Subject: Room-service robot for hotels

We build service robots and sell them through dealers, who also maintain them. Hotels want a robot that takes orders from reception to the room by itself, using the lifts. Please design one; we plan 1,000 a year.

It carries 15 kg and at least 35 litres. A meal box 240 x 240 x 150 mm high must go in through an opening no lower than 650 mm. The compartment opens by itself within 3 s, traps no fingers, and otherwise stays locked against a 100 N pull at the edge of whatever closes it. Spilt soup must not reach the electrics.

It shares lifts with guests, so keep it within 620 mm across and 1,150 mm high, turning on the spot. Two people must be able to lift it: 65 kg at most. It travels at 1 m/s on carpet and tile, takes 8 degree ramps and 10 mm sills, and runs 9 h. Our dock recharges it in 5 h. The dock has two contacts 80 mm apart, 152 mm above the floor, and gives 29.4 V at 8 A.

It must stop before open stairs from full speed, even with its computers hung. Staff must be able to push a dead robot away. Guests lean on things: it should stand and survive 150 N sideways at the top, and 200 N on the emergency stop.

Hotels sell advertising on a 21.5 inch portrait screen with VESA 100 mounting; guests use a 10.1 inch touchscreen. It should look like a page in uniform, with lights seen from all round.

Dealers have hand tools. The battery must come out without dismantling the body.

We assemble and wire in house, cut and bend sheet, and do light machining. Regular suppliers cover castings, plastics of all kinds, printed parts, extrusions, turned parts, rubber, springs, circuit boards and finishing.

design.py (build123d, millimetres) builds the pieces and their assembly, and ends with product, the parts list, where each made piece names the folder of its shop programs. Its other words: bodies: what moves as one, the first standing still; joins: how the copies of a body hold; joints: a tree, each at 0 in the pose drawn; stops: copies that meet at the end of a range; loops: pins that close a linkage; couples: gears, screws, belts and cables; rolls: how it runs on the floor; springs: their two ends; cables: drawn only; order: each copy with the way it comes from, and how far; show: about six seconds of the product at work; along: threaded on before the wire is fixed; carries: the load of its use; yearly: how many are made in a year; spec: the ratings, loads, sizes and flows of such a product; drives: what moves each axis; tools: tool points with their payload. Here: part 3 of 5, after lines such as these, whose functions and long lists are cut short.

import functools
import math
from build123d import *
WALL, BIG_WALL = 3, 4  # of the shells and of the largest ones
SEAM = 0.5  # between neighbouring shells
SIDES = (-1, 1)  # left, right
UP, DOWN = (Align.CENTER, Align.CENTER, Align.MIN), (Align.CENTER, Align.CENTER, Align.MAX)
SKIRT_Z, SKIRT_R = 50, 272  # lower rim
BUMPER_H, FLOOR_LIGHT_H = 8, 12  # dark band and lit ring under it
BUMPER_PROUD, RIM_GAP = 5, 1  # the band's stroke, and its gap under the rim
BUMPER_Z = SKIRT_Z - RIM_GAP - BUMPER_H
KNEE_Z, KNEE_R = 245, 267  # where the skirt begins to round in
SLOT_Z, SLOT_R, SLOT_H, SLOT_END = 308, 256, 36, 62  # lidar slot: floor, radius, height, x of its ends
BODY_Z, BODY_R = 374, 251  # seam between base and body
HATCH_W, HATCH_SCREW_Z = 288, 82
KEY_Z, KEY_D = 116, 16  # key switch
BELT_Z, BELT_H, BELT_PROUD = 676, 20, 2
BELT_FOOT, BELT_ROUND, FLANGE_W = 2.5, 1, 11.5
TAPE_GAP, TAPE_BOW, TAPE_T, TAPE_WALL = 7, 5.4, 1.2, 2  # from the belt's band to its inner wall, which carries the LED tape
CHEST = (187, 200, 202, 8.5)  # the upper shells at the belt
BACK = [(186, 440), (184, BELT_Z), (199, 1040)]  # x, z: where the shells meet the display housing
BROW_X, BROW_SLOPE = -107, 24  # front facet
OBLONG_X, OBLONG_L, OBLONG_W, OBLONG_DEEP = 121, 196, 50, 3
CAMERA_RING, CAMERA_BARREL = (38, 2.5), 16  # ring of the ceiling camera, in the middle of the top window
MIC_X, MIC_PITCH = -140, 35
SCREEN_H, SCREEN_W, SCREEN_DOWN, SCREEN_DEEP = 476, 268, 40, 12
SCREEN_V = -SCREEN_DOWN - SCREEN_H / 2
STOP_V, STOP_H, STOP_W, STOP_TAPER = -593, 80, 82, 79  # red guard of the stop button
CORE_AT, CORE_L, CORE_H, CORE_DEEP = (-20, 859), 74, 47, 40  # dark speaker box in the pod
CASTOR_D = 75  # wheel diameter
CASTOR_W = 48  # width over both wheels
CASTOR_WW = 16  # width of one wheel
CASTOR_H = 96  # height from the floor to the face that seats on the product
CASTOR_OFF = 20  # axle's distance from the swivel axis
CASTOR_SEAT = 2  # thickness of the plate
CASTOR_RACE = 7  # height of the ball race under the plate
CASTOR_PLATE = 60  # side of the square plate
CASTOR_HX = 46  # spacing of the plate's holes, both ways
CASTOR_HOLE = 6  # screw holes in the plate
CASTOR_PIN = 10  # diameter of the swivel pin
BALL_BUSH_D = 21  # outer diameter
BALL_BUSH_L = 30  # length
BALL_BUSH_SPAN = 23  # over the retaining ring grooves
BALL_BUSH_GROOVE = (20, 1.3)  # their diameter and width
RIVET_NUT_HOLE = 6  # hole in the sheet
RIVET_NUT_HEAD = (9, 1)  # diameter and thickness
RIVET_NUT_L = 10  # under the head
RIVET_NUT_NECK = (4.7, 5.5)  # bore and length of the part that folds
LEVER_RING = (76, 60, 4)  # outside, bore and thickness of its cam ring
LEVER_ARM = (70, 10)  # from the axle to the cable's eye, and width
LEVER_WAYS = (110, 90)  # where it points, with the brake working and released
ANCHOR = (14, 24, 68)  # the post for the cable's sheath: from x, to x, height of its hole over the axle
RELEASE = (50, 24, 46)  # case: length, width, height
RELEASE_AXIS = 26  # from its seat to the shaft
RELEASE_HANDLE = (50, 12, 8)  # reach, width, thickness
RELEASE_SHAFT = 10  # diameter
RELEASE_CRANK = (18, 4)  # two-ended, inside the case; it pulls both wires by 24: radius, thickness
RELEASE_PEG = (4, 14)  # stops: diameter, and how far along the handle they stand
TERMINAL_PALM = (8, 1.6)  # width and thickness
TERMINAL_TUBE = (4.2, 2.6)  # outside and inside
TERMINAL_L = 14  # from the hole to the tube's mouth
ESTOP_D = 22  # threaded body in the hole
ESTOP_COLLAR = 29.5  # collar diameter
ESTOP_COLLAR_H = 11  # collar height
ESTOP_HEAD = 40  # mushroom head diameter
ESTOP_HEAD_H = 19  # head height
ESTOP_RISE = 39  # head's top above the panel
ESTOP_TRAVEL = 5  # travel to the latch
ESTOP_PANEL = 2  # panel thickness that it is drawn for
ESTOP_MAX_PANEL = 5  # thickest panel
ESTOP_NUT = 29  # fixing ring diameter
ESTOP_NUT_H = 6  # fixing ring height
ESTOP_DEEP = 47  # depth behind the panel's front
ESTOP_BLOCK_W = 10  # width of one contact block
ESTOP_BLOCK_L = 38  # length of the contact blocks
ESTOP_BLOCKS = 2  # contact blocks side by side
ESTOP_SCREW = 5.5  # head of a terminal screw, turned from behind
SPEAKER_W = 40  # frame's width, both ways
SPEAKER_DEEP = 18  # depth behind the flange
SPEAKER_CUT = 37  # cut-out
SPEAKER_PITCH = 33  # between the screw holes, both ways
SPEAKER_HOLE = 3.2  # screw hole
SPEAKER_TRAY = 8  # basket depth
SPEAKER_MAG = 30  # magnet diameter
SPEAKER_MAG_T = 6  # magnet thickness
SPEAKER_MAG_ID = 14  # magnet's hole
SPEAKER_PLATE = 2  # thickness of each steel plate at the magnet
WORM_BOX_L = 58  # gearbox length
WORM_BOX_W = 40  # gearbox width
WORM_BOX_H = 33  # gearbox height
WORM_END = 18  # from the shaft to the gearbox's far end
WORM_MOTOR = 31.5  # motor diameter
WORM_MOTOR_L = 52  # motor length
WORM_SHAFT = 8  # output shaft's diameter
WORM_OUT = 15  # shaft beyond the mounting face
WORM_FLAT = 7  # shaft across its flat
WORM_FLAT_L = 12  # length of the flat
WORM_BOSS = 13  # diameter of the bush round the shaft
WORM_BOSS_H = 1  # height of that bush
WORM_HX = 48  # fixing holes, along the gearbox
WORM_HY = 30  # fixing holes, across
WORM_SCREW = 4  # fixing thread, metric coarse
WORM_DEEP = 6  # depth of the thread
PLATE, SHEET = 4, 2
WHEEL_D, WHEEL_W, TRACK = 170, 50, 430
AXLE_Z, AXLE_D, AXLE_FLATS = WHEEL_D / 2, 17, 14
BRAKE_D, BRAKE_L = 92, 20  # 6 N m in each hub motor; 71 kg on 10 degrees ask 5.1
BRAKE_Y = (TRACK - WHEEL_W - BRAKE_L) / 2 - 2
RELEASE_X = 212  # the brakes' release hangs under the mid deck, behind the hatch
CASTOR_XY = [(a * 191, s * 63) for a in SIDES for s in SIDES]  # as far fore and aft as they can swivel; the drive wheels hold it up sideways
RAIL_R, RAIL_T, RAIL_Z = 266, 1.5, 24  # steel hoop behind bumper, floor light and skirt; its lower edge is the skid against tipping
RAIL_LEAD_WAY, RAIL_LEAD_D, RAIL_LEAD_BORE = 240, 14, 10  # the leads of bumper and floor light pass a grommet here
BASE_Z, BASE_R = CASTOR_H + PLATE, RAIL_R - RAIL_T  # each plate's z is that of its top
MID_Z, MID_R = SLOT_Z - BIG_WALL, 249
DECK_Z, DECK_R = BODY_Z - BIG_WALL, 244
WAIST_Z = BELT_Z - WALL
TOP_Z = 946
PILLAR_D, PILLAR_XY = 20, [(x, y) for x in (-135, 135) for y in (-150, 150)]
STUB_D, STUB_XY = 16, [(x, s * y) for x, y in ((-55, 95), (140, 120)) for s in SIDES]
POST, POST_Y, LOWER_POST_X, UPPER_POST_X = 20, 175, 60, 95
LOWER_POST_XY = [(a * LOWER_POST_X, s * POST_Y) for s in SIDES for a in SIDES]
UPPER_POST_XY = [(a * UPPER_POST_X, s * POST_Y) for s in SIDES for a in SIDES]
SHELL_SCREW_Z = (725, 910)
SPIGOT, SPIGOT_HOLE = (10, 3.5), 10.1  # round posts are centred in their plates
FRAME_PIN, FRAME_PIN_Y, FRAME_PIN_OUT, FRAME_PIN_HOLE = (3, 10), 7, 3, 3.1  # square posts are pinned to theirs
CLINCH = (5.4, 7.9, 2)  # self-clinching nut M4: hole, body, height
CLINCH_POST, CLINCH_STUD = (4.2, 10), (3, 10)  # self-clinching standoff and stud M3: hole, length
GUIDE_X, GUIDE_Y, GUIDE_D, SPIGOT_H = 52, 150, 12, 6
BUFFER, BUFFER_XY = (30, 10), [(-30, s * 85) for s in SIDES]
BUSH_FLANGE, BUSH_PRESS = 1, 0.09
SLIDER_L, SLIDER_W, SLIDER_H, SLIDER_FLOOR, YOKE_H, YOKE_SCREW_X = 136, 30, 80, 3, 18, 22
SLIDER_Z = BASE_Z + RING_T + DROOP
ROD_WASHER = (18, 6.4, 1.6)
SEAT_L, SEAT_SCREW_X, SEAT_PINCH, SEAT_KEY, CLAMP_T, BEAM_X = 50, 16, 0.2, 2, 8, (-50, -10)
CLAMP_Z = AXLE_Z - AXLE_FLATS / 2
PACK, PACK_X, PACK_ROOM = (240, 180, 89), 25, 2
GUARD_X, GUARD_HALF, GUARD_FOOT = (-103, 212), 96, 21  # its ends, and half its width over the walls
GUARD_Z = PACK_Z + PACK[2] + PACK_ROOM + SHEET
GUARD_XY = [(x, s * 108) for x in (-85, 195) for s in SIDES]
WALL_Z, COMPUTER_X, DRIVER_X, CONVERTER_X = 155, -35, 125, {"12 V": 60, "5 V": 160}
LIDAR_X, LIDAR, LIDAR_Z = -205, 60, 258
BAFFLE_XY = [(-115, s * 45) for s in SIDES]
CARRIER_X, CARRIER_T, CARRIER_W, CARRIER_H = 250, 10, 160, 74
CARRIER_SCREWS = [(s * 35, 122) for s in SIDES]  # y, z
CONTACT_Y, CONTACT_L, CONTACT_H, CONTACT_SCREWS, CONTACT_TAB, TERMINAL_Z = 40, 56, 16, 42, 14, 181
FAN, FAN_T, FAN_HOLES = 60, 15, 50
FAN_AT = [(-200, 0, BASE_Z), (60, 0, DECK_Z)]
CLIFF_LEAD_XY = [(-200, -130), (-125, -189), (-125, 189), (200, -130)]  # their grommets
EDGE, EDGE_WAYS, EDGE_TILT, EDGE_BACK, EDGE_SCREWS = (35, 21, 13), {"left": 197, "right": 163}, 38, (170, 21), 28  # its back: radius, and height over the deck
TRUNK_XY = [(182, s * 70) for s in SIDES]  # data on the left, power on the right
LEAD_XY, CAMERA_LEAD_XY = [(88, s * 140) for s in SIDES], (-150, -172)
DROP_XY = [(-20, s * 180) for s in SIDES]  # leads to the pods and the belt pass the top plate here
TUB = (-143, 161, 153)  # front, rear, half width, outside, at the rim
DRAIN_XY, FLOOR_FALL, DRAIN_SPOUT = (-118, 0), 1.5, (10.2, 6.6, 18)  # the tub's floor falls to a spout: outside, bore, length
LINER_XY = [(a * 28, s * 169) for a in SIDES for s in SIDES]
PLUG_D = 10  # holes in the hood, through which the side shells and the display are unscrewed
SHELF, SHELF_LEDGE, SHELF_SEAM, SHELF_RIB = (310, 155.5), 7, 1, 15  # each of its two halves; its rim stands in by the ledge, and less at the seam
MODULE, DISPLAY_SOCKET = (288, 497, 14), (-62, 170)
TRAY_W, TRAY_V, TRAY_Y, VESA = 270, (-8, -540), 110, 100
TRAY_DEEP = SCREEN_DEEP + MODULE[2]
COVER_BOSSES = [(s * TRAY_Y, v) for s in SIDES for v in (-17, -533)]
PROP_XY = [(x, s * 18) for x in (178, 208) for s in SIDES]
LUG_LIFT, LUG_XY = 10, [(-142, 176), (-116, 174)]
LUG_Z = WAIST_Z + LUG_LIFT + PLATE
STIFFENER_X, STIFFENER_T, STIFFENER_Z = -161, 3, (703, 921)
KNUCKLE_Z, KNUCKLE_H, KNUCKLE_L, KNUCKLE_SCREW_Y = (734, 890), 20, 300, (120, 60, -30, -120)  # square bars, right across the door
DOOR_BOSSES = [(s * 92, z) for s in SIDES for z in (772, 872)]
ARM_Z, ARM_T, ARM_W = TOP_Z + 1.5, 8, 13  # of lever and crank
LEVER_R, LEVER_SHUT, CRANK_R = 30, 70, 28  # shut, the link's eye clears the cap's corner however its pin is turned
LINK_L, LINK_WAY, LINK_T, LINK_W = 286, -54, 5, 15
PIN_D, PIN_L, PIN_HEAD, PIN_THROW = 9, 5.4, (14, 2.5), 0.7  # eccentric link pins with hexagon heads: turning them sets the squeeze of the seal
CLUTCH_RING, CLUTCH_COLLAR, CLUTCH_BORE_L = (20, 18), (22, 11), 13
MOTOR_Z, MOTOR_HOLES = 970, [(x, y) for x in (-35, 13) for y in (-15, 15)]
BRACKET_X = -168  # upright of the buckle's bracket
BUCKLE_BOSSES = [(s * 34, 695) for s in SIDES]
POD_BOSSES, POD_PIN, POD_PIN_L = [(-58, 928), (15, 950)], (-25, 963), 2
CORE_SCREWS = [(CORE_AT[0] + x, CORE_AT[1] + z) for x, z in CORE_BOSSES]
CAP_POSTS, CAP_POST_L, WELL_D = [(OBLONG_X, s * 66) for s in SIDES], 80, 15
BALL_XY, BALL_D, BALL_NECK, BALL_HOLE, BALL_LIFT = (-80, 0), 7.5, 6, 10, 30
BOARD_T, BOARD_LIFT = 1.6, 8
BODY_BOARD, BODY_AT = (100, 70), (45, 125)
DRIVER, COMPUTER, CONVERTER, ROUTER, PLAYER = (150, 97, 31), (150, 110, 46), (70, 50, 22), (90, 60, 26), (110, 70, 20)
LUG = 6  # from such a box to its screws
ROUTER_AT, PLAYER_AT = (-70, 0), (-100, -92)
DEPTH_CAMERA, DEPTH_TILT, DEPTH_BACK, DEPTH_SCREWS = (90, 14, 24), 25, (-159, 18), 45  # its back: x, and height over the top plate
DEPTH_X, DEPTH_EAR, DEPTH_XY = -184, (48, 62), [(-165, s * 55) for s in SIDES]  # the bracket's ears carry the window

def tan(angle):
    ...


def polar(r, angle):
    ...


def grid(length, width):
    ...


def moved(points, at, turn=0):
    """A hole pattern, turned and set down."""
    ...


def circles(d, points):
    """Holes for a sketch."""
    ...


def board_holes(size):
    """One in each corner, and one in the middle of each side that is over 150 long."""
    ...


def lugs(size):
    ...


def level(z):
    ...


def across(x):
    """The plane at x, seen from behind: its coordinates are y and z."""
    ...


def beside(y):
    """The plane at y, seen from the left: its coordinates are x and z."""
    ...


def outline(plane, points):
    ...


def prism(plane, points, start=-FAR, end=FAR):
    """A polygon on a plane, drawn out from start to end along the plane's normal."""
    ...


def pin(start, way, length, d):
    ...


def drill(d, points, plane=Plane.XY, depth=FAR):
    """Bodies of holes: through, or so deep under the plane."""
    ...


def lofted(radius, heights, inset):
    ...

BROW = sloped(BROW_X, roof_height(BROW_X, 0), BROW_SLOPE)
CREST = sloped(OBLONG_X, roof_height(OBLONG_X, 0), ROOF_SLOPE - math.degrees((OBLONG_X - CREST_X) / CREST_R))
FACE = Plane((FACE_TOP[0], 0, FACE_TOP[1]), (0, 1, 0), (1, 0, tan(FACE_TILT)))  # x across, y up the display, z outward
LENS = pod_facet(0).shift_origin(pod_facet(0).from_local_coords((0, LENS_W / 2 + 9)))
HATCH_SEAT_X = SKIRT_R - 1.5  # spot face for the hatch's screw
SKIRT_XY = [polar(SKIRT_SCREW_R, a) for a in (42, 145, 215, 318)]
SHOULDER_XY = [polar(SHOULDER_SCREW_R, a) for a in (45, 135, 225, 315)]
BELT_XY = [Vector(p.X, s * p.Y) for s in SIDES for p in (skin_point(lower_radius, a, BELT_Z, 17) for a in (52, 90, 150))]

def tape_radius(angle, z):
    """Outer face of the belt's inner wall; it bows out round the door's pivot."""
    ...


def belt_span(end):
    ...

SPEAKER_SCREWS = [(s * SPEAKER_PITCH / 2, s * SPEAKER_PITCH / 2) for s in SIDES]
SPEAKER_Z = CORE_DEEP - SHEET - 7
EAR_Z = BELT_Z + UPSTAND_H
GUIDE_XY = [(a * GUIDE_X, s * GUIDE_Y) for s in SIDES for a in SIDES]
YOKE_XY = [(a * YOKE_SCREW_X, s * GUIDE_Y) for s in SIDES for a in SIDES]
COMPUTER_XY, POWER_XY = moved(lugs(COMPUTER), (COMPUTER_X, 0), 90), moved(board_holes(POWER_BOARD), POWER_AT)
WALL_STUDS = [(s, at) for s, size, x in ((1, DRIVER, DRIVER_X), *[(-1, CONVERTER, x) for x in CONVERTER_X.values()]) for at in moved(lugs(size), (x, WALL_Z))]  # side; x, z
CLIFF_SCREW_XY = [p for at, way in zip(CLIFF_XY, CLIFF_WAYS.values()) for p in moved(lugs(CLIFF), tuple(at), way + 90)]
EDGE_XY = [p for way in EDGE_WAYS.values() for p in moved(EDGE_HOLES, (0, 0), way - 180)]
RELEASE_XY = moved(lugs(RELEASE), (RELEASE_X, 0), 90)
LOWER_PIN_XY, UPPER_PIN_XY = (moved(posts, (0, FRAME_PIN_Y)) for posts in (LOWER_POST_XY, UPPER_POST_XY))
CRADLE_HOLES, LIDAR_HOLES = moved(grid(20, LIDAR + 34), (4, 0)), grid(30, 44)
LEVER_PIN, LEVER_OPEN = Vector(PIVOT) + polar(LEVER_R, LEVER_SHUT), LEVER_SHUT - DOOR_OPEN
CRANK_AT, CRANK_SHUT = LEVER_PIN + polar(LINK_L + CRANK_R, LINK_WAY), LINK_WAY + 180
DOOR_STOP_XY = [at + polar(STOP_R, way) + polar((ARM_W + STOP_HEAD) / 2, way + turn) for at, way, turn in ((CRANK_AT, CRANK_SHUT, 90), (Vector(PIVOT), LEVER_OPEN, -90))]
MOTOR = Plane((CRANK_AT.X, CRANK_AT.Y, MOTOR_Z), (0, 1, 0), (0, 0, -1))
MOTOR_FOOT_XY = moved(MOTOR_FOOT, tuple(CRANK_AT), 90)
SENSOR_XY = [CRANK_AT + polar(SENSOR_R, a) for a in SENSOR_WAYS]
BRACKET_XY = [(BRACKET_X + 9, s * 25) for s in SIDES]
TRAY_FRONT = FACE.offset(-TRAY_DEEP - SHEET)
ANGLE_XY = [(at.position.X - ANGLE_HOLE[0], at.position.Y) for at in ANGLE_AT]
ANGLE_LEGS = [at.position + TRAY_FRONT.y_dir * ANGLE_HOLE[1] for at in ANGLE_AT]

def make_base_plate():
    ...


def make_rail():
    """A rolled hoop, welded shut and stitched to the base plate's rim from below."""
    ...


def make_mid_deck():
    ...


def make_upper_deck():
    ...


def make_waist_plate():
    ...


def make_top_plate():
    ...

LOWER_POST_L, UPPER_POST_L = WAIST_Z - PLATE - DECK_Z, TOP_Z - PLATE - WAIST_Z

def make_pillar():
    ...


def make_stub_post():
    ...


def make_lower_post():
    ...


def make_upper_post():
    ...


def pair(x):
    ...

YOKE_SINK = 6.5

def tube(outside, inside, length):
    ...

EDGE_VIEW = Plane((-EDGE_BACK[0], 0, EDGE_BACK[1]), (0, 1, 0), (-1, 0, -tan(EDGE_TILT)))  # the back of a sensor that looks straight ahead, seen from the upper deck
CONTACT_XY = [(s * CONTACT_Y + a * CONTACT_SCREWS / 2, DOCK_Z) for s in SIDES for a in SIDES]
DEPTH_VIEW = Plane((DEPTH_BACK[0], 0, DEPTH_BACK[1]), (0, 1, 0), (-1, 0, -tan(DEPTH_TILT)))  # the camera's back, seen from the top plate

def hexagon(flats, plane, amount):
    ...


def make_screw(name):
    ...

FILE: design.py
def make_standoff(d, length, male=True):
    deep = min(2.5 * d, length - 1.5)
    with BuildPart() as standoff:
        add(hexagon(1.75 * d, Plane.XY, length))
        add(drill(d, [(0, 0)], level(length), deep), mode=Mode.SUBTRACT)
        if male:
            Cylinder(d / 2, 2 * d, align=DOWN)
        else:
            Cylinder(d / 2, deep, align=UP, mode=Mode.SUBTRACT)
    return standoff.part


def make_clinch_nut():
    hole, body, high = CLINCH
    with BuildPart() as nut:
        Cylinder(body / 2, high, align=UP)
        Cylinder(hole / 2, 0.9, align=DOWN)
        add(drill(4, [(0, 0)]), mode=Mode.SUBTRACT)
    return nut.part


def make_stud(d, length):
    """A self-clinching stud; its head is pressed flush into the plate."""
    with BuildPart() as stud:
        Cylinder(d / 2, length, align=UP)
        chamfer(stud.edges().sort_by(Axis.Z)[-1], 0.6)
    return stud.part


def make_spring_pin(d, length):
    wall = d / 5
    with BuildPart() as roll:
        Cylinder(d / 2, length, align=DOWN)
        chamfer(roll.edges().filter_by(GeomType.CIRCLE), wall, wall / 2)
        Cylinder(d / 2 - wall, length, align=DOWN, mode=Mode.SUBTRACT)
        with Locations((0, -d / 2, 0)):
            Box(0.12 * d, d, length, align=DOWN, mode=Mode.SUBTRACT)
    return roll.part


def make_rivet_nut():  # drawn as it is before setting
    with BuildPart() as nut:
        Cylinder(RIVET_NUT_HEAD[0] / 2, RIVET_NUT_HEAD[1], align=UP)
        Cylinder(RIVET_NUT_HOLE / 2, RIVET_NUT_L, align=DOWN)
        add(drill(4, [(0, 0)]) + [pin((0, 0, -RIVET_NUT_NECK[1]), (0, 0, 1), RIVET_NUT_L, RIVET_NUT_NECK[0])], mode=Mode.SUBTRACT)
    return nut.part


def make_ring_terminal():
    """Its tube points to +y."""
    (width, thick), (outside, inside) = TERMINAL_PALM, TERMINAL_TUBE
    with BuildPart() as terminal:
        with BuildSketch():
            with Locations((0, TERMINAL_L / 8)):
                SlotCenterToCenter(TERMINAL_L / 4, width, rotation=90)
            Circle(2.15, mode=Mode.SUBTRACT)
        extrude(amount=thick)
        add(pin((0, TERMINAL_L, outside / 2), (0, -1, 0), TERMINAL_L - width / 2 - 2, outside))
        add(pin((0, TERMINAL_L, outside / 2), (0, -1, 0), TERMINAL_L / 2, inside), mode=Mode.SUBTRACT)
    return terminal.part


def make_ball_bush():
    root, width = BALL_BUSH_GROOVE
    with BuildPart() as bush:
        Cylinder(BALL_BUSH_D / 2, BALL_BUSH_L, align=UP)
        chamfer(bush.edges().filter_by(GeomType.CIRCLE), 0.4)
        add([tube(BALL_BUSH_D + 1, root, width).translate((0, 0, (BALL_BUSH_L - width + s * (BALL_BUSH_SPAN - width)) / 2)) for s in SIDES], mode=Mode.SUBTRACT)
        add(drill(GUIDE_D + 0.04, [(0, 0)]), mode=Mode.SUBTRACT)
    return bush.part


def make_buffer():
    d, high = BUFFER
    with BuildPart() as buffer:
        Cone(d / 2, 0.425 * d, high, align=UP)
        fillet(buffer.edges().group_by(Axis.Z)[-1], 3)
    return buffer.part


def make_ball_stud():
    with BuildPart() as stud:
        Cylinder(2, 6, align=DOWN)
        add(hexagon(10, Plane.XY, 1))
        Cylinder(BALL_NECK / 2, 11, align=UP)
        with Locations((0, 0, 11.3)):
            Sphere(BALL_D / 2)
    return stud.part


def make_camera_ring():
    d, high = CAMERA_RING
    with BuildPart() as ring:
        add(tube(d, CAMERA_BARREL, high))
        chamfer(ring.edges().group_by(Axis.Z)[-1].sort_by(SortBy.RADIUS)[-1], 1.5)
        add(drill(2.5, pair((d + CAMERA_BARREL) / 4), level(high), 1.5), mode=Mode.SUBTRACT)  # for a pin spanner
    return ring.part


def make_tolerance_ring():  # a corrugated band, drawn as a plain ring
    return tube(CLUTCH_RING[0] + 0.08, CLUTCH_RING[1] - 0.08, ARM_T)


def make_plug():
    r = PLUG_D / 2
    with BuildPart() as plug:
        with BuildSketch(Plane.XZ):
            Polygon((0, 1.2), (r + 0.5, 1.2), (r + 1.5, 0), (r, 0), (r, -WALL), (r + 0.6, -WALL), (r - 0.6, -WALL - 1.5), (r - 2, -WALL - 1.5), (r - 2, 0), (0, 0), align=None)
        revolve(axis=Axis.Z)
    return plug.part


def make_bung():
    """Its flange lies on the tub's floor, and a tab stands on it for the fingers."""
    with BuildPart() as bung:
        Cylinder(9, 2, align=UP)
        Cone(DRAIN_SPOUT[1] / 2, DRAIN_SPOUT[1] / 2 + 0.6, 8, align=DOWN)
        Box(3, 14, 14, align=UP)
    return bung.part


def make_bush(bore, length, flange):
    with BuildPart() as bush:
        Cylinder(flange / 2, BUSH_FLANGE, align=UP)
        Cylinder((bore + 2 + BUSH_PRESS) / 2, length - BUSH_FLANGE, align=DOWN)
        add(drill(bore, [(0, 0)]), mode=Mode.SUBTRACT)
    return bush.part


def make_grommet(hole, bore, panel=PLATE, straight=0):
    """straight: the length of an oval one's straight sides, along y."""
    r = hole / 2
    section = [(bore / 2, 2), (r + 2, 2), (r + 2, 0), (r, 0), (r, -panel), (r + 0.8, -panel), (r + 0.8, -panel - 1), (r - 0.5, -panel - 3), (bore / 2, -panel - 3)]
    if not straight:
        return Solid.revolve(Face(outline(Plane.XZ, section)), 360, Axis.Z)
    end = Face(outline(beside(straight / 2), section))
    half = [Solid.revolve(end, 180, Axis((0, straight / 2, 0), (0, 0, 1))), Solid.extrude(end, (0, -straight, 0))]
    with BuildPart() as grommet:
        add(half + [body.rotate(Axis.Z, 180) for body in half])
    return grommet.part


# Hub motor: z runs outward along the axle, from the middle of the tyre.
HUB_D, HUB_ROOM, STATOR_D, STACK, HUB_BEARING = 134, 120, 110, 22, (35, 10)
AXLE_END = GUIDE_Y - SLIDER_W / 2 - 2 - TRACK / 2


def make_hub_axle():
    with BuildPart() as axle:
        add(pin((0, 0, AXLE_END), (0, 0, 1), WHEEL_W / 2 - 2.5 - AXLE_END, AXLE_D))
        with Locations([(0, s * (AXLE_FLATS / 2 + 2), AXLE_END) for s in SIDES]):
            Box(AXLE_D, 4, SLIDER_W + 5, align=UP, mode=Mode.SUBTRACT)
        add(pin((0, 0, AXLE_END), (0, 0, 1), -AXLE_END - 10, 8), mode=Mode.SUBTRACT)  # the lead comes out here
    return axle.part


# Brake: z = 0 is its middle, and y points up.
def make_hub_brake():
    """Springs close it on a disc of the rotor, and its coil or its lever opens it; its housing is keyed to the axle."""
    (outside, bore, thick), half, (working, released) = LEVER_RING, LEVER_ARM[1] / 2, LEVER_WAYS
    window = [polar(r, way) + polar(half, way + turn) for r, way, turn in ((32, working, 90), (60, working, 90), (60, released, -90), (32, released, -90))]
    with BuildPart() as brake:
        Cylinder(BRAKE_D / 2, BRAKE_L)
        chamfer(brake.edges().filter_by(GeomType.CIRCLE), 2)
        add(prism(Plane.XY, [(ANCHOR[0], 0), (ANCHOR[1], 0), (ANCHOR[1], ANCHOR[2] + 5), (ANCHOR[0], ANCHOR[2] + 5)], -5, 5))
        add([tube(outside + 1, bore - 0.1, thick + 0.2).translate((0, 0, -thick / 2 - 0.1)), prism(Plane.XY, window, -thick / 2 - 0.1, thick / 2 + 0.1)], mode=Mode.SUBTRACT)
        add(drill(AXLE_D, [(0, 0)]) + drill(2.5, [(ANCHOR[2], 0)], Plane.YZ), mode=Mode.SUBTRACT)
    return brake.part

def make_brake_lever():
    """A cam ring inside the brake; its arm comes out through a window, whose ends stop it."""
    (outside, bore, thick), (reach, width) = LEVER_RING, LEVER_ARM
    with BuildPart() as lever:
        with BuildSketch():
            Circle(outside / 2)
            with Locations(polar(reach / 2, LEVER_WAYS[0])):
                SlotCenterToCenter(reach, width, rotation=LEVER_WAYS[0])
            add(circles(bore, [(0, 0)]), mode=Mode.SUBTRACT)
        extrude(amount=thick / 2, both=True)
    return lever.part


# Release handle: z = 0 is the case's face and z the shaft; y points up, to its seat.
def make_release_case():
    (length, width, height), (peg, along) = RELEASE, RELEASE_PEG
    beside_handle = (RELEASE_HANDLE[1] + peg) / 2
    with BuildPart() as case:
        with Locations((0, RELEASE_AXIS, 0)):
            Box(length, height, width, align=(Align.CENTER, Align.MAX, Align.MAX))
            Box(length + 4 * LUG, SHEET, width, align=(Align.CENTER, Align.MAX, Align.MAX))
        add([pin(at, (0, 0, 1), RELEASE_HANDLE[2], peg) for at in ((along, beside_handle), (-beside_handle, -along))])
        add(drill(3.4, lugs(RELEASE), Plane((0, RELEASE_AXIS, -width / 2), (1, 0, 0), (0, 1, 0)), SHEET), mode=Mode.SUBTRACT)
        add(drill(RELEASE_SHAFT + 0.1, [(0, 0)], Plane.XY, width - 2), mode=Mode.SUBTRACT)
        with Locations((0, 0, -width / 2)):
            Cylinder(RELEASE_CRANK[0] + 0.2, RELEASE_CRANK[1] + 0.4, mode=Mode.SUBTRACT)
        add(drill(2.5, [(0, -width / 2)], Plane.YZ), mode=Mode.SUBTRACT)  # for the two wires
    return case.part


def make_release_handle():
    reach, width, thick = RELEASE_HANDLE
    with BuildPart() as handle:
        with BuildSketch(level(0.2)):
            with Locations(((reach - width / 2) / 2, 0)):
                SlotCenterToCenter(reach - width / 2, width)
        extrude(amount=thick)
        add(pin((0, 0, 1), (0, 0, -1), RELEASE[1] - 1.2, RELEASE_SHAFT))
        with BuildSketch(level(-RELEASE[1] / 2)):
            SlotOverall(2 * RELEASE_CRANK[0], RELEASE_SHAFT + 2)
        extrude(amount=RELEASE_CRANK[1] / 2, both=True)
    return handle.part


def make_hub_stator():
    with BuildPart() as stator:
        with BuildSketch():
            Circle(STATOR_D / 2)
            with PolarLocations(STATOR_D / 2 - 8, 27):
                Rectangle(18, 3, mode=Mode.SUBTRACT)
            with PolarLocations(23, 6):
                Circle(8, mode=Mode.SUBTRACT)
            Circle(AXLE_D / 2, mode=Mode.SUBTRACT)
        extrude(amount=STACK / 2, both=True)
    return stator.part


def make_hub_magnets():
    with BuildPart() as magnets:
        with BuildSketch():
            Circle(HUB_ROOM / 2)
            Circle(STATOR_D / 2 + 1, mode=Mode.SUBTRACT)
            with PolarLocations(STATOR_D / 2 + 1, 30):
                Rectangle(5, 1.5, mode=Mode.SUBTRACT)
        extrude(amount=STACK / 2, both=True)
    return magnets.part


def make_hub_rotor():
    half, seat = WHEEL_W / 2, HUB_BEARING[0] / 2
    with BuildPart() as rotor:
        with BuildSketch(Plane.XZ):
            Polygon((0, half + 1), (HUB_D / 2 - 8, half + 1), (HUB_D / 2, half - 2), (HUB_D / 2, 2 - half), (HUB_D / 2 - 8, -half - 1), (11, -half - 1), (11, 2.4 - half),
                    (seat, 2.4 - half), (seat, -13), (seat + 5, -13), (seat + 9, 5 - half), (HUB_ROOM / 2, 5 - half),
                    (HUB_ROOM / 2, half - 5), (seat + 9, half - 5), (seat + 5, 13), (seat, 13), (seat, half - 2), (0, half - 2), align=None)
        revolve(axis=Axis.Z)
    return rotor.part


def make_hub_bearing():
    return tube(HUB_BEARING[0] - 0.06, AXLE_D, HUB_BEARING[1])


def make_tyre():
    with BuildPart() as tyre:
        add(tube(WHEEL_D, HUB_D, WHEEL_W).translate((0, 0, -WHEEL_W / 2)))
        fillet(tyre.edges().filter_by(GeomType.CIRCLE).group_by(SortBy.RADIUS)[-1], 10)
        add([tube(WHEEL_D + 2, WHEEL_D - 4, 2).translate((0, 0, z)) for z in (-8, 6)], mode=Mode.SUBTRACT)
    return tyre.part


# Twin-wheel castor: the plate's top is z = 0, the wheels trail toward +x.
def make_castor_mount():
    with BuildPart() as mount:
        Box(CASTOR_PLATE, CASTOR_PLATE, CASTOR_SEAT, align=DOWN)
        fillet(mount.edges().filter_by(Axis.Z), 4)
        with GridLocations(CASTOR_HX, CASTOR_HX, 2, 2):
            Cylinder(CASTOR_HOLE / 2, 3 * CASTOR_SEAT, mode=Mode.SUBTRACT)
        Cylinder(CASTOR_PLATE * 0.36, CASTOR_SEAT + CASTOR_RACE, align=DOWN)  # ball race
        Cylinder(CASTOR_PIN / 2, CASTOR_SEAT + CASTOR_RACE + CASTOR_D * 0.45, align=DOWN)
    return mount.part


def make_castor_hood():
    axle = CASTOR_D / 2 - CASTOR_H
    gap = CASTOR_W - 2 * CASTOR_WW
    with BuildPart() as hood:
        with BuildSketch(Plane.XZ):
            with Locations((CASTOR_OFF, axle)):
                Circle(CASTOR_D / 2 + 3)
                Rectangle(3 * CASTOR_D, 3 * CASTOR_D, rotation=35, align=(Align.CENTER, Align.MAX), mode=Mode.SUBTRACT)
        extrude(amount=CASTOR_W / 2 - 0.5, both=True)
        fillet(hood.edges().filter_by(GeomType.CIRCLE), 1.5)
        with Locations((0, 0, -CASTOR_SEAT - CASTOR_RACE - 0.2)):  # the boss that turns on the pin
            Cylinder(gap / 2 + 1.5, CASTOR_D * 0.5, align=DOWN)
        with Locations(Location((CASTOR_OFF, 0, axle), (90, 0, 0))):
            Cylinder(CASTOR_D * 0.3, gap)
        for s in (-1, 1):  # room for the wheels
            with Locations(Location((CASTOR_OFF, s * (CASTOR_W + gap) / 4, axle), (90, 0, 0))):
                Cylinder(CASTOR_D / 2 + 1, CASTOR_WW, mode=Mode.SUBTRACT)
        with Locations(Location((CASTOR_OFF, 0, axle), (90, 0, 0))):
            Cylinder(3, CASTOR_W - 8)  # steel axle
        Cylinder(CASTOR_PIN / 2 + 0.1, 2 * (CASTOR_SEAT + CASTOR_RACE + CASTOR_D * 0.45 + 0.2), mode=Mode.SUBTRACT)
    return hood.part


def castor_wheel(side):
    with BuildPart() as wheel:
        with Locations(Location((CASTOR_OFF, side * (CASTOR_W - CASTOR_WW + 0.3) / 2, CASTOR_D / 2 - CASTOR_H), (90, 0, 0))):
            Cylinder(CASTOR_D / 2, CASTOR_WW - 0.3)
            fillet(wheel.edges().filter_by(GeomType.CIRCLE), 2.5)
        with Locations(Location((CASTOR_OFF, side * CASTOR_W / 2, CASTOR_D / 2 - CASTOR_H), (90, 0, 0))):
            Cylinder(CASTOR_D * 0.36, 3, mode=Mode.SUBTRACT)  # the disc lies in from the tread
        with Locations(Location((CASTOR_OFF, side * (CASTOR_W / 2 - 1.5), CASTOR_D / 2 - CASTOR_H), (90, 0, 0))):
            Cylinder(CASTOR_D * 0.12, 3)  # hub, level with the tread
        with Locations(Location((CASTOR_OFF, 0, CASTOR_D / 2 - CASTOR_H), (90, 0, 0))):
            Cylinder(3.1, CASTOR_W - 7.8, mode=Mode.SUBTRACT)
    return wheel.part


def make_castor_left_wheel():
    return castor_wheel(1)


def make_castor_right_wheel():
    return castor_wheel(-1)


def socket_spots(size, count, side=1):
    """The mouths of a row of sockets on a boxed unit."""
    return [Vector((k - (count - 1) / 2) * size[0] / count, side * (size[1] / 2 + 4), size[2] / 2) for k in range(count)]


def make_unit(size, sockets=0, sockets_behind=0):
    """A boxed unit with a lug at each end, and its sockets along the sides."""
    length, width, height = size
    with BuildPart() as unit:
        with BuildSketch():
            RectangleRounded(length + 4 * LUG - 3, min(width, 24) - 4, 3)
            add(circles(3.4, lugs(size)), mode=Mode.SUBTRACT)
        extrude(amount=SHEET)
        with BuildSketch():
            RectangleRounded(length, width, 2)
        extrude(amount=height)
        for count, side in ((sockets, 1), (sockets_behind, -1)):
            for mouth in socket_spots(size, count, side):
                with Locations(mouth - Vector(0, 4 * side)):
                    Box(min(0.75 * length / count, 20), 8, 10)
        if height > 30:
            with Locations((0, 0, height)), GridLocations(10, 0, int(length / 10) - 1, 1):
                Box(5, width, 10, mode=Mode.SUBTRACT)  # cooling fins
    return unit.part


def make_block(length, width, height, radius=2, threads=(), lens=None):
    """A plain unit on z = 0, with M3 holes from below and a lens barrel on top."""
    with BuildPart() as block:
        with BuildSketch():
            RectangleRounded(length, width, radius)
        extrude(amount=height)
        if threads:
            add([pin(p, (0, 0, 1), 6, 3) for p in threads], mode=Mode.SUBTRACT)
        if lens:
            add(pin((0, 0, height), (0, 0, 1), lens[1], lens[0]))
    return block.part


def make_battery_pack():
    with BuildPart() as pack:
        add(make_block(*PACK, 6))
        fillet(pack.edges().group_by(Axis.Z)[0] + pack.edges().group_by(Axis.Z)[-1], 3)
    return pack.part


def make_lidar():
    with BuildPart() as lidar:
        add(make_block(LIDAR, LIDAR, SLOT_Z - LIDAR_Z, 4, LIDAR_HOLES))
        add(Solid.make_cone(28, 24, 34, level(SLOT_Z - LIDAR_Z)))  # the scanner's window
    return lidar.part


def make_fan():
    with BuildPart() as fan:
        with BuildSketch():
            RectangleRounded(FAN, FAN, 4)
            Circle(FAN / 2 - 2, mode=Mode.SUBTRACT)
            Circle(13)
            with PolarLocations(20, 7):
                Rectangle(19, 5, rotation=20)
            add(circles(4.4, grid(FAN_HOLES, FAN_HOLES)), mode=Mode.SUBTRACT)
        extrude(amount=FAN_T)
    return fan.part


def make_display():
    """Its glass is z = 0; four pads at the back carry the VESA 100 threads."""
    with BuildPart() as display:
        Box(MODULE[0], MODULE[1], MODULE[2] - 3, align=DOWN)
        add([pin((x, y, 0), (0, 0, -1), MODULE[2], 12) for x, y in grid(VESA, VESA)])
        with Locations((*DISPLAY_SOCKET, 3 - MODULE[2])):
            Box(30, 20, 12, align=DOWN)  # its socket looks up
        add([pin((x, y, -MODULE[2]), (0, 0, 1), 8, 4) for x, y in grid(VESA, VESA)], mode=Mode.SUBTRACT)
    return display.part


# Loudspeaker: the back of its flange is z = 0.
def make_speaker_frame():
    a, b = SPEAKER_CUT / 2 - 1.5, min(SPEAKER_MAG / 2 + 3, SPEAKER_CUT / 2 - 2)
    with BuildPart() as frame:
        with BuildSketch(Plane.XZ):  # 0.8 mm sheet, pressed to a bowl
            with BuildLine():
                Polyline((0, -SPEAKER_TRAY), (b, -SPEAKER_TRAY), (a + 0.9, 0), (a + 0.9, 0.8), (a, 0.8), (b - 0.9, -SPEAKER_TRAY + 0.8), (0, -SPEAKER_TRAY + 0.8), close=True)
            make_face()
        revolve(axis=Axis.Z)
        with PolarLocations((a + b) / 2, 4):
            with Locations((0, 0, -SPEAKER_TRAY * 0.48)):
                Box(12, SPEAKER_CUT * 0.42, SPEAKER_TRAY * 0.5, mode=Mode.SUBTRACT)  # windows behind the cone
        with BuildSketch():
            with BuildSketch(mode=Mode.PRIVATE) as rounds:
                Circle(SPEAKER_W / 2)
                with GridLocations(SPEAKER_PITCH, SPEAKER_PITCH, 2, 2):
                    Circle(SPEAKER_HOLE)
            make_hull(rounds.sketch.edges())
            Circle(a, mode=Mode.SUBTRACT)
            with GridLocations(SPEAKER_PITCH, SPEAKER_PITCH, 2, 2):
                Circle(SPEAKER_HOLE / 2, mode=Mode.SUBTRACT)
        extrude(amount=0.8)
        with Locations((0, 0, -SPEAKER_TRAY), (0, 0, -SPEAKER_TRAY - SPEAKER_PLATE - SPEAKER_MAG_T)):
            Cylinder(SPEAKER_MAG / 2 - 1, SPEAKER_PLATE, align=DOWN)
        with Locations((0, 0, -SPEAKER_TRAY)):
            Cylinder(SPEAKER_MAG_ID / 2 - 2, SPEAKER_DEEP - SPEAKER_TRAY, align=DOWN)  # the pole
    return frame.part


def make_speaker_magnet():
    with BuildPart() as magnet:
        with Locations((0, 0, -SPEAKER_TRAY - SPEAKER_PLATE)):
            Cylinder(SPEAKER_MAG / 2, SPEAKER_MAG_T, align=DOWN)
            Cylinder(SPEAKER_MAG_ID / 2, SPEAKER_MAG_T, align=DOWN, mode=Mode.SUBTRACT)
        chamfer(magnet.edges().filter_by(GeomType.CIRCLE), 0.5)
    return magnet.part


def make_speaker_cone():
    a, c, low, roll = SPEAKER_CUT / 2 - 1.5, SPEAKER_MAG_ID / 2 - 1.4, -SPEAKER_TRAY + 2.5, 0.08 * SPEAKER_W
    with BuildPart() as cone:
        with BuildSketch(Plane.XZ):  # edge, half-round roll, cone and dust cap: one curve drawn twice, 0.4 mm apart
            with BuildLine():
                for z in (0.8, 1.2):
                    Line((a + 1.5, z), (a - 0.5, z))
                    ThreePointArc((a - 0.5, z), (a - 0.5 - roll / 2, z + 0.35 * roll), (a - 0.5 - roll, z))
                    Line((a - 0.5 - roll, z), (c, low + z))
                    ThreePointArc((c, low + z), (c / 2, low + z + 0.26 * c), (0, low + z + 0.35 * c))
                Line((a + 1.5, 0.8), (a + 1.5, 1.2))
                Line((0, low + 0.35 * c + 0.8), (0, low + 0.35 * c + 1.2))
            make_face()
        revolve(axis=Axis.Z)
        with BuildSketch(Plane.XY.offset(0.8)):  # the card ring that holds the edge down
            Circle(SPEAKER_W / 2 - 0.5)
            Circle(a + 0.5, mode=Mode.SUBTRACT)
            with GridLocations(SPEAKER_PITCH, SPEAKER_PITCH, 2, 2):
                Circle(SPEAKER_HOLE, mode=Mode.SUBTRACT)
        extrude(amount=1.2)
    return cone.part


def make_speaker_terminals():
    inner = SPEAKER_MAG / 2 - 0.9
    long = min(SPEAKER_CUT / 2 - 0.8, SPEAKER_MAG / 2 + 8) - inner  # so that the tags pass the cut-out
    with BuildPart() as terminals:
        with Locations((0, -inner, -SPEAKER_TRAY)):
            Box(10, 2.8, 1, align=(Align.CENTER, Align.MAX, Align.MAX))  # fibre board under the bowl's floor
        with Locations((-3, -inner, -SPEAKER_TRAY - 1), (3, -inner, -SPEAKER_TRAY - 1)):
            Box(2.4, long, 0.5, align=(Align.CENTER, Align.MAX, Align.MAX))
    return terminals.part


@functools.cache
def make_left_strip():
    """The LED tape; its back sticks to the belt's inner wall, and it shines out through the band."""
    band = lofted(tape_radius, (BELT_Z + 6, BELT_Z + 16), -TAPE_T).cut(lofted(tape_radius, (BELT_Z, BELT_Z + BELT_H), -0.02))
    return belt_span(BACK[1][0] - 8).translate((0, -4, 0)) & band


def make_right_strip():
    return mirror(make_left_strip(), Plane.XZ)


def rim_ring(outside, z, height, radius):  # a strip laid round the rail, drawn without its butt joint
    with BuildPart() as ring:
        add(tube(2 * outside, 2 * RAIL_R, height))
        fillet(ring.edges().filter_by(GeomType.CIRCLE).group_by(SortBy.RADIUS)[-1].sort_by(Axis.Z)[0], radius)
        add(pin(polar(BASE_R, RAIL_LEAD_WAY) + Vector(0, 0, BUMPER_Z - z), polar(1, RAIL_LEAD_WAY), RAIL_T + 3.2, RAIL_LEAD_D + 1.8), mode=Mode.SUBTRACT)  # where its lead leaves
    return ring.part


def make_bumper():
    return rim_ring(SKIRT_R + BUMPER_PROUD, BUMPER_Z, BUMPER_H, 2)


def make_floor_light():
    return rim_ring(SKIRT_R, BUMPER_Z - FLOOR_LIGHT_H, FLOOR_LIGHT_H, 4)


# Stop button and key switch: the panel's face is z = 0.
def make_estop_body():
    with BuildPart() as body:
        Cylinder(ESTOP_COLLAR / 2, ESTOP_COLLAR_H, align=UP)
        fillet(body.edges().group_by(Axis.Z)[-1], 1.2)
        Cylinder(ESTOP_D / 2, ESTOP_MAX_PANEL + ESTOP_NUT_H + 2, rotation=(180, 0, 0), align=UP)
        with Locations((0, 0, ESTOP_COLLAR_H)):
            Cylinder(0.41 * ESTOP_D + 0.15, 2 * ESTOP_TRAVEL + 2, mode=Mode.SUBTRACT)  # the head's stem slides here
    return body.part


def make_estop_head():
    with BuildPart() as head:
        with Locations((0, 0, ESTOP_RISE - ESTOP_HEAD_H / 2)):
            Cylinder(ESTOP_HEAD / 2, ESTOP_HEAD_H)
        fillet(head.edges().group_by(Axis.Z)[-1], 0.5 * ESTOP_HEAD_H)
        fillet(head.edges().group_by(Axis.Z)[0], 1.5)
        with Locations((0, 0, ESTOP_COLLAR_H - 0.8)):
            Cylinder(0.41 * ESTOP_D, ESTOP_RISE - ESTOP_COLLAR_H - 2, align=UP)
        with BuildSketch(level(ESTOP_RISE)):  # arrows that show the way to turn
            for a in (0, 120, 240):
                SlotArc(CenterArc((0, 0), 0.19 * ESTOP_HEAD, a, 60), 0.035 * ESTOP_HEAD)
                with Locations(Location(polar(0.19 * ESTOP_HEAD, a), (0, 0, a + 30))):
                    RegularPolygon(0.07 * ESTOP_HEAD, 3)
        extrude(amount=-0.7, mode=Mode.SUBTRACT)
    return head.part


def make_estop_nut():
    with BuildPart() as nut:
        with Locations((0, 0, -ESTOP_PANEL - ESTOP_NUT_H / 2)):
            Cylinder(ESTOP_NUT / 2, ESTOP_NUT_H)
            with PolarLocations(ESTOP_NUT / 2, 12):
                Cylinder(0.05 * ESTOP_NUT, ESTOP_NUT_H, mode=Mode.SUBTRACT)
            Cylinder(ESTOP_D / 2, ESTOP_NUT_H, mode=Mode.SUBTRACT)
    return nut.part


def make_estop_contacts():
    top = -ESTOP_MAX_PANEL - ESTOP_NUT_H - 2
    with BuildPart() as contacts:
        with Locations((0, 0, top - 3)):
            Box(ESTOP_COLLAR, ESTOP_COLLAR, 6)  # coupling on the body's end
        fillet(contacts.edges().filter_by(Axis.Z), 2)
        with Locations((0, 0, (top - 6 - ESTOP_DEEP) / 2)):
            with GridLocations(ESTOP_BLOCK_W, 0, ESTOP_BLOCKS, 1):
                Box(ESTOP_BLOCK_W - 0.3, ESTOP_BLOCK_L, ESTOP_DEEP + top - 6)
        with GridLocations(ESTOP_BLOCK_W, ESTOP_BLOCK_L, ESTOP_BLOCKS, 2):
            with Locations((0, 0, 8 - ESTOP_DEEP)):
                Box(4.5, 12, 4.5, mode=Mode.SUBTRACT)  # the wire goes in at the block's end
        with GridLocations(ESTOP_BLOCK_W, ESTOP_BLOCK_L - 10, ESTOP_BLOCKS, 2):
            with Locations((0, 0, -ESTOP_DEEP)):
                Cylinder(ESTOP_SCREW / 2 + 0.5, 6, mode=Mode.SUBTRACT)
            with Locations((0, 0, 2.2 - ESTOP_DEEP)):
                Cylinder(ESTOP_SCREW / 2, 2.4)  # terminal screw, sunk
            with Locations((0, 0, 1 - ESTOP_DEEP)):
                Box(ESTOP_SCREW, 1, 1.6, mode=Mode.SUBTRACT)
    return contacts.part


def make_key_switch():
    with BuildPart() as switch:
        Cylinder(9.5, 2.5, align=UP)
        Cylinder(KEY_D / 2, 14, align=DOWN)
        Cylinder(7, 34, align=DOWN)
        with Locations((0, 0, 2.5)):
            Box(8, 1.8, 8, mode=Mode.SUBTRACT)  # keyway
    return switch.part


# Worm gear motor: the gearbox's face is z = 0, the shaft points to +z, the motor lies at -x.
def make_worm_gearbox():
    mid = WORM_END - WORM_BOX_L / 2
    with BuildPart() as gearbox:
        with Locations((mid, 0, -WORM_BOX_H / 2)):
            Box(WORM_BOX_L, WORM_BOX_W, WORM_BOX_H)
        fillet(gearbox.edges().filter_by(Axis.Z), 3)
        with BuildSketch(Plane.XY.offset(-2)):
            with Locations((mid, 0)):
                RectangleRounded(WORM_BOX_L, WORM_BOX_W, 3)
                RectangleRounded(WORM_BOX_L - 0.8, WORM_BOX_W - 0.8, 2.6, mode=Mode.SUBTRACT)
        extrude(amount=-0.4, mode=Mode.SUBTRACT)  # the joint under the cover plate
        with Locations((0, 0, WORM_BOSS_H / 2)):
            Cylinder(WORM_BOSS / 2, WORM_BOSS_H)
        with Locations((0, 0, -WORM_BOX_H / 2)):
            Cylinder(WORM_SHAFT / 2 + 0.05, 2 * WORM_BOX_H, mode=Mode.SUBTRACT)
        with Locations(*[(mid + x * WORM_HX / 2, y * WORM_HY / 2, -WORM_DEEP / 2) for x in (-1, 1) for y in (-1, 1)]):
            Cylinder(WORM_SCREW / 2, WORM_DEEP, mode=Mode.SUBTRACT)
    return gearbox.part


def make_worm_motor():
    back = WORM_END - WORM_BOX_L - WORM_MOTOR_L
    with BuildPart() as motor:
        with Locations(Location((back + WORM_MOTOR_L / 2, 0, -WORM_BOX_H / 2), (0, 90, 0))):
            Cylinder(WORM_MOTOR / 2, WORM_MOTOR_L)
        fillet(motor.faces().sort_by(Axis.X)[0].edges(), 1.5)
        with Locations(Location((back - 1.2, 0, -WORM_BOX_H / 2), (0, 90, 0))):
            Cylinder(WORM_MOTOR * 0.2, 2.4)  # the rear bearing
    return motor.part


def make_worm_tags():
    back = WORM_END - WORM_BOX_L - WORM_MOTOR_L
    with BuildPart() as tags:
        with Locations((back - 4, WORM_MOTOR * 0.33, -WORM_BOX_H / 2), (back - 4, -WORM_MOTOR * 0.33, -WORM_BOX_H / 2)):
            Box(8, 0.5, 2.8)
            Cylinder(0.6, 3, rotation=(90, 0, 0), mode=Mode.SUBTRACT)
    return tags.part


def make_worm_shaft():
    with BuildPart() as shaft:
        with Locations((0, 0, (WORM_OUT - WORM_BOX_H) / 2)):
            Cylinder(WORM_SHAFT / 2, WORM_OUT + WORM_BOX_H)
        chamfer(shaft.edges().filter_by(GeomType.CIRCLE), 0.4)
        with Locations((WORM_FLAT, 0, WORM_OUT - WORM_FLAT_L / 2)):
            Box(WORM_SHAFT, WORM_SHAFT, WORM_FLAT_L, mode=Mode.SUBTRACT)
    return shaft.part


def make_end_switch():
    """Its screw hole is the origin, its sensing spot lies at -x."""
    with BuildPart() as switch:
        with Locations((-8, 0, 0)):
            Box(26, 10, 6.5, align=UP)
        add(drill(3.2, [(0, 0)]), mode=Mode.SUBTRACT)
    return switch.part


def make_aerial():
    with BuildPart() as aerial:
        Cylinder(5, 50, align=UP)
        fillet(aerial.edges().sort_by(Axis.Z)[-1], 4)
        Cylinder(3, 8, align=DOWN)
    return aerial.part


# ================================================================ places
X, Y, Z, OUT = Vector(1, 0, 0), Vector(0, 1, 0), Vector(0, 0, 1), FACE.z_dir


def facing(point, way, x_dir=None):
    return Plane(origin=Vector(point), z_dir=way, **({"x_dir": x_dir} if x_dir else {})).location


def on(z, points, way=Z):
    """Places on a level, for screws whose heads point this way."""
    return [facing(Vector(Vector(p).X, Vector(p).Y, z), way) for p in points]


def on_plane(plane, points, way=1):
    return [facing(plane.from_local_coords(tuple(Vector(p))), plane.z_dir * way) for p in points]


HUBS = [facing((0, s * TRACK / 2, AXLE_Z), Y * s, X) for s in SIDES]
BRAKES = [facing((0, s * BRAKE_Y, AXLE_Z), -Y, X) for s in SIDES]
RELEASE_AT = facing((RELEASE_X + RELEASE[1] / 2, 0, MID_Z - PLATE - RELEASE_AXIS), X, Y)
EDGE_BRACKETS = [Pos(0, 0, DECK_Z) * Rot(0, 0, way - 180) for way in EDGE_WAYS.values()]
EDGE_AT = [Plane(at * EDGE_VIEW.location) for at in EDGE_BRACKETS]
CASTORS = [Pos(x, y, CASTOR_H) for x, y in CASTOR_XY]
POD_SIDES = [Plane((CORE_AT[0], s * CHEST[2], CORE_AT[1]), X * -s, Y * s) for s in SIDES]
LENSES = [LENS.location, facing((LENS.origin.X, -LENS.origin.Y, LENS.origin.Z), (LENS.z_dir.X, -LENS.z_dir.Y, LENS.z_dir.Z), LENS.x_dir)]
STOP = FACE.location * Pos(0, STOP_V, SHEET - TRAY_DEEP)
KEY_LEAN = (SKIRT_R - KNEE_R) / (KNEE_Z - SKIRT_Z)
KEY = facing((SKIRT_R - (KEY_Z - SKIRT_Z) * KEY_LEAN, 0, KEY_Z), (1, 0, KEY_LEAN), Z - X * KEY_LEAN)
LINK_PINS = [LEVER_PIN, CRANK_AT + polar(CRANK_R, CRANK_SHUT)]
LINK_Z, CRANK_FLAT = ARM_Z + ARM_T + 0.2, polar(1, CRANK_SHUT - 90)
BODY_XY = moved(board_holes(BODY_BOARD), BODY_AT)
POWER_Z, BODY_BOARD_Z = GUARD_Z - SHEET + CLINCH_POST[1], TOP_Z + BOARD_LIFT
GUARD_STUDS = on(GUARD_Z - SHEET, COMPUTER_XY) + [facing((at.X, s * (GUARD_HALF - SHEET), at.Y), Y * s) for s, at in WALL_STUDS]
SHELVES = [Pos((TUB[0] + TUB[1]) / 2, s * (SHELF[1] + SEAM) / 2, BELT_Z) * Rot(0, 0, 90 + 90 * s) for s in SIDES]
TERMINALS = [facing((CARRIER_X + SHEET, s * CONTACT_Y, TERMINAL_Z), X, Y) for s in SIDES]
DEPTH_AT = Plane(Pos(0, 0, TOP_Z) * DEPTH_VIEW.location)
BUSH_Z = (SLIDER_Z + SLIDER_FLOOR, SLIDER_Z + SLIDER_H - BALL_BUSH_L)
FRAME_POSTS = [(f"{name} post-{k}", at, foot, foot + length) for name, pins, foot, length in (("Lower", LOWER_PIN_XY, DECK_Z, LOWER_POST_L), ("Upper", UPPER_PIN_XY, WAIST_Z, UPPER_POST_L))
               for k, at in enumerate(pins, 1)]
FRAME_PINS = [Pos(at + Z * z) for _, at, foot, top in FRAME_POSTS for z in (foot + FRAME_PIN[1] - FRAME_PIN_OUT, top + FRAME_PIN_OUT)]
SPEAKERS = [side.offset(SPEAKER_Z - 0.8) for side in POD_SIDES]
DISPLAY_AT = FACE.location * Pos(0, SCREEN_V, -SCREEN_DEEP)
CAMERA_H, BARREL_L = 12, WALL + SHEET + CAMERA_RING[1]
CEILING_CAMERA = CREST.offset(-OBLONG_DEEP - WALL - CAMERA_H)
MICROPHONES = BROW.offset(-WALL - 4).location * Pos((MIC_X - BROW_X) * math.hypot(1, tan(BROW_SLOPE)) - 1.5, 0, 0)
# name: place, size, sockets on its two sides; the computer's face the hatch, and those on the guard's walls look up
UNITS = {
    "driver": (facing((DRIVER_X, GUARD_HALF, WALL_Z), Y, -X), DRIVER, 5),
    "computer": (Pos(COMPUTER_X, 0, GUARD_Z) * Rot(0, 0, -90), COMPUTER, 5),
    **{name: (facing((x, -GUARD_HALF, WALL_Z), -Y, X), CONVERTER, 1) for name, x in CONVERTER_X.items()},
    "router": (Pos(*ROUTER_AT, DECK_Z) * Rot(0, 0, -90), ROUTER, 5),
    "player": (Pos(*PLAYER_AT, TOP_Z) * Rot(0, 0, -90), PLAYER, 7, 3),
}
GROMMETS = on(BASE_Z, CLIFF_LEAD_XY + [DRAIN_XY]) + on(MID_Z, [DRAIN_XY]) + on(DECK_Z, [DRAIN_XY]) + on(TOP_Z, DROP_XY + [CAMERA_LEAD_XY])
OVAL_GROMMETS = [(BASE_Z, LEAD_XY), (MID_Z, TRUNK_XY), (DECK_Z, TRUNK_XY), (WAIST_Z, TRUNK_XY)]
M4_NUTS = on(BASE_Z + SHEET, GUARD_XY) + [facing(p + OUT * SHEET, OUT) for p in ANGLE_LEGS] + [facing(at.position - X * SHEET, -X) for at in TERMINALS]
UNDER_BASE, UNDER_MID = BASE_Z - PLATE, MID_Z - PLATE
M3, M4, M4_LONG, M6, TAPPER = "ISO7380 M3x6", "ISO7380 M4x6", "ISO7380 M4x10", "ISO7380 M6x16", "TAPPING 2.9x13"
WIDE_M4, WIDE_M4_LONG, WIDE_M6 = "FLANGED M4x8", "FLANGED M4x10", "FLANGED M6x16"


def inside_shell(side, points, y):
    return [facing((x, side * y, z), Y * -side) for x, z in points]


# Flanged screws have a dry nylon patch; on plastic they take 0.5 N m, which is 12 MPa under the head, and 14 over the shells' wide holes.
# use: screw, places
FIXINGS = {
    "pillar feet": (WIDE_M6, on(UNDER_BASE, PILLAR_XY, -Z)),
    "rod feet": (M6, on(UNDER_BASE - ROD_WASHER[2], GUIDE_XY, -Z)),
    "rod heads": ("ISO4762 M6x16", on(UNDER_MID - YOKE_SINK, GUIDE_XY)),
    "door stops": ("ISO4762 M6x16", on(TOP_Z, DOOR_STOP_XY)),
    **{f"link pin {k}": ("ISO7380 M5x16", on(ARM_Z + ARM_T + PIN_L + PIN_HEAD[1], [at + polar(PIN_THROW, LINK_WAY + 90)])) for k, at in enumerate(LINK_PINS, 1)},
    "axle": ("ISO4762 M6x65", on(CLAMP_Z - CLAMP_T, grid(2 * SEAT_SCREW_X, 2 * GUIDE_Y), -Z)),
    "pillar heads": (WIDE_M6, on(MID_Z, PILLAR_XY)),
    "yokes": (M6, on(MID_Z, YOKE_XY)),
    "stub feet": (WIDE_M6, on(UNDER_MID, STUB_XY, -Z)),
    "upper deck": (WIDE_M6, on(DECK_Z, STUB_XY)),
    "lower posts": (M6, on(DECK_Z - PLATE, LOWER_POST_XY, -Z)),
    "waist": (M6, on(WAIST_Z, LOWER_POST_XY)),
    "upper posts": (M6, on(WAIST_Z - PLATE, UPPER_POST_XY, -Z)),
    "top plate": (M6, on(TOP_Z, UPPER_POST_XY)),
    "guard": ("ISO7380 M4x8", on(UNDER_BASE, GUARD_XY, -Z)),
    "prop": (M4, on(DECK_Z + SHEET, PROP_XY)),
    "cradle": (M4, on(UNDER_MID - SHEET, moved(CRADLE_HOLES, (LIDAR_X, 0)), -Z)),
    "baffle": (M4, on(MID_Z + SHEET, BAFFLE_XY)),
    "lower angles": (M4, on(WAIST_Z + SHEET, ANGLE_XY[:2])),
    "upper angles": (M4, on(TOP_Z + SHEET, ANGLE_XY[2:])),
    "tray low": (M4, [facing(p - FACE.z_dir * SHEET, -FACE.z_dir) for p in ANGLE_LEGS[:2]]),
    "tray high": (M4, [facing(p - FACE.z_dir * SHEET, -FACE.z_dir) for p in ANGLE_LEGS[2:]]),
    "motor": (M4, on_plane(MOTOR.offset(SHEET), MOTOR_HOLES)),
    "motor foot": (M4, on(TOP_Z + SHEET, MOTOR_FOOT_XY)),
    "terminals": (M4, [at * Pos(0, 0, TERMINAL_PALM[1]) for at in TERMINALS]),
    "skirt": (WIDE_M4, on(SLOT_Z, SKIRT_XY)),
    "hatch": ("COIN M4x16", [facing((HATCH_SEAT_X, 0, HATCH_SCREW_Z), X)]),
    "shoulder": (WIDE_M4, on(BODY_Z, SHOULDER_XY)),
    "display": ("ISO7380 M4x8", on_plane(TRAY_FRONT, moved(grid(VESA, VESA), (0, SCREEN_V)), -1)),

    "knuckles": (M4_LONG, on_plane(across(STIFFENER_X + STIFFENER_T), [(y, z + KNUCKLE_H / 2) for y in KNUCKLE_SCREW_Y for z in KNUCKLE_Z])),
    "lug": (M4_LONG, on(LUG_Z, LUG_XY)),
    "belts": (WIDE_M4_LONG, on(BELT_Z + BELT_FOOT, BELT_XY)),
    "liner": ("FLANGED M4x16", on(EAR_Z + WALL, LINER_XY)),
    "cap": (WIDE_M4_LONG, on(TOP_Z + CAP_POST_L + WALL, CAP_POSTS)),
    "cap feet": (M4_LONG, on(TOP_Z - PLATE, CAP_POSTS, -Z)),
    **{f"fan {k}": ("FLANGED M4x20", on(at[2] + FAN_T, moved(grid(FAN_HOLES, FAN_HOLES), at))) for k, at in enumerate(FAN_AT)},
    "cliff sensors": ("ISO7380 M3x5", on(UNDER_BASE - SHEET, CLIFF_SCREW_XY, -Z)),
    "release": (M3, on(UNDER_MID - SHEET, RELEASE_XY, -Z)),
    **{f"edge sensor {k}": (M3, on_plane(at.offset(-SHEET), pair(EDGE_SCREWS / 2), -1)) for k, at in enumerate(EDGE_AT, 1)},
    "edge brackets": (M3, on(DECK_Z + SHEET, EDGE_XY)),
    "power board": (M3, on(POWER_Z + BOARD_T, POWER_XY)),
    "lidar": (M3, on(LIDAR_Z - SHEET, moved(LIDAR_HOLES, (LIDAR_X, 0)), -Z)),
    "router": (M3, on(DECK_Z + SHEET, moved(lugs(ROUTER), ROUTER_AT, 90))),
    "buckle bracket": (M3, on(WAIST_Z + SHEET, BRACKET_XY)),
    "player": (M3, on(TOP_Z + SHEET, moved(lugs(PLAYER), PLAYER_AT, 90))),
    "body board": (M3, on(BODY_BOARD_Z + BOARD_T, BODY_XY)),
    "depth camera": (M3, on_plane(DEPTH_AT.offset(-SHEET), pair(DEPTH_SCREWS / 2), -1)),
    "camera bracket": (M3, on(TOP_Z + SHEET, DEPTH_XY)),
    "end switches": ("ISO7380 M3x10", on(TOP_Z + 6.5, SENSOR_XY)),
    "carrier": ("TAPPING 2.9x9.5", on_plane(across(CARRIER_X - CARRIER_T - SHEET), CARRIER_SCREWS, -1)),
    "rear cover": (TAPPER, on_plane(TRAY_FRONT, COVER_BOSSES, -1)),
    "door": (TAPPER, on_plane(across(STIFFENER_X + STIFFENER_T), DOOR_BOSSES)),
    "buckle": (TAPPER, on_plane(across(BRACKET_X + SHEET / 2), BUCKLE_BOSSES)),
    **{f"pod {s}": (TAPPER, inside_shell(s, POD_BOSSES, CHEST[2] - WALL)) for s in SIDES},
    **{f"speaker box {s}": (TAPPER, inside_shell(s, CORE_SCREWS, CHEST[2] - WALL)) for s in SIDES},
    **{f"speaker {s}": ("TAPPING 2.9x6.5", on_plane(flange, SPEAKER_SCREWS, -1)) for s, flange in zip(SIDES, SPEAKERS)},
    "contacts": ("TAPPING 2.9x9.5", on_plane(across(CARRIER_X + SHEET), CONTACT_XY)),
    **{f"shell {s}": ("TAPPING 3.5x32", inside_shell(s, [(a * UPPER_POST_X, z) for a in SIDES for z in SHELL_SCREW_Z], POST_Y - POST / 2)) for s in SIDES},
}


def screw_name(size):
    kind, measure = size.split()
    return {"TAPPING": "Tapping", "ISO4762": "Cap", "ISO7380": "Button", "FLANGED": "Flanged", "COIN": "Coin"}[kind] + " screw " + measure


def screws(size):
    return [at * make_screw(size) for kind, places in FIXINGS.values() if kind == size for at in places]


def screw_copies(use):
    size, uses = FIXINGS[use][0], list(FIXINGS)
    first = sum(len(FIXINGS[u][1]) for u in uses[:uses.index(use)] if FIXINGS[u][0] == size)
    return [f"{screw_name(size)}-{first + k + 1}" for k in range(len(FIXINGS[use][1]))]


def unit(name):
    return UNITS[name][0] * make_unit(*UNITS[name][1:])


def copies(piece, places):
    return [at * piece for at in places]


if __name__ == "__main__":
    assembly = Compound(children=[
        Pos(0, 0, UNDER_BASE) * make_base_plate(),  # Base plate-1
        Pos(0, 0, RAIL_Z) * make_rail(),  # Rail-1
        facing((RAIL_R, 0, HATCH_SCREW_Z), X) * make_rivet_nut(),  # Rivet nut-1
        Pos(0, 0, UNDER_MID) * make_mid_deck(),  # Mid deck-1
        Pos(0, 0, DECK_Z - PLATE) * make_upper_deck(),  # Upper deck-1
        Pos(0, 0, WAIST_Z - PLATE) * make_waist_plate(),  # Waist plate-1
        Pos(0, 0, TOP_Z - PLATE) * make_top_plate(),  # Top plate-1
        *copies(make_pillar(), [Pos(x, y, BASE_Z - SPIGOT[1]) for x, y in PILLAR_XY]),  # Pillar
        *copies(make_stub_post(), [Pos(x, y, MID_Z - SPIGOT[1]) for x, y in STUB_XY]),  # Stub post
        *copies(make_lower_post(), [Pos(x, y, DECK_Z) for x, y in LOWER_POST_XY]),  # Lower post
        *copies(make_upper_post(), [Pos(x, y, WAIST_Z) for x, y in UPPER_POST_XY]),  # Upper post
        *copies(make_spring_pin(*FRAME_PIN), FRAME_PINS),  # Frame pin
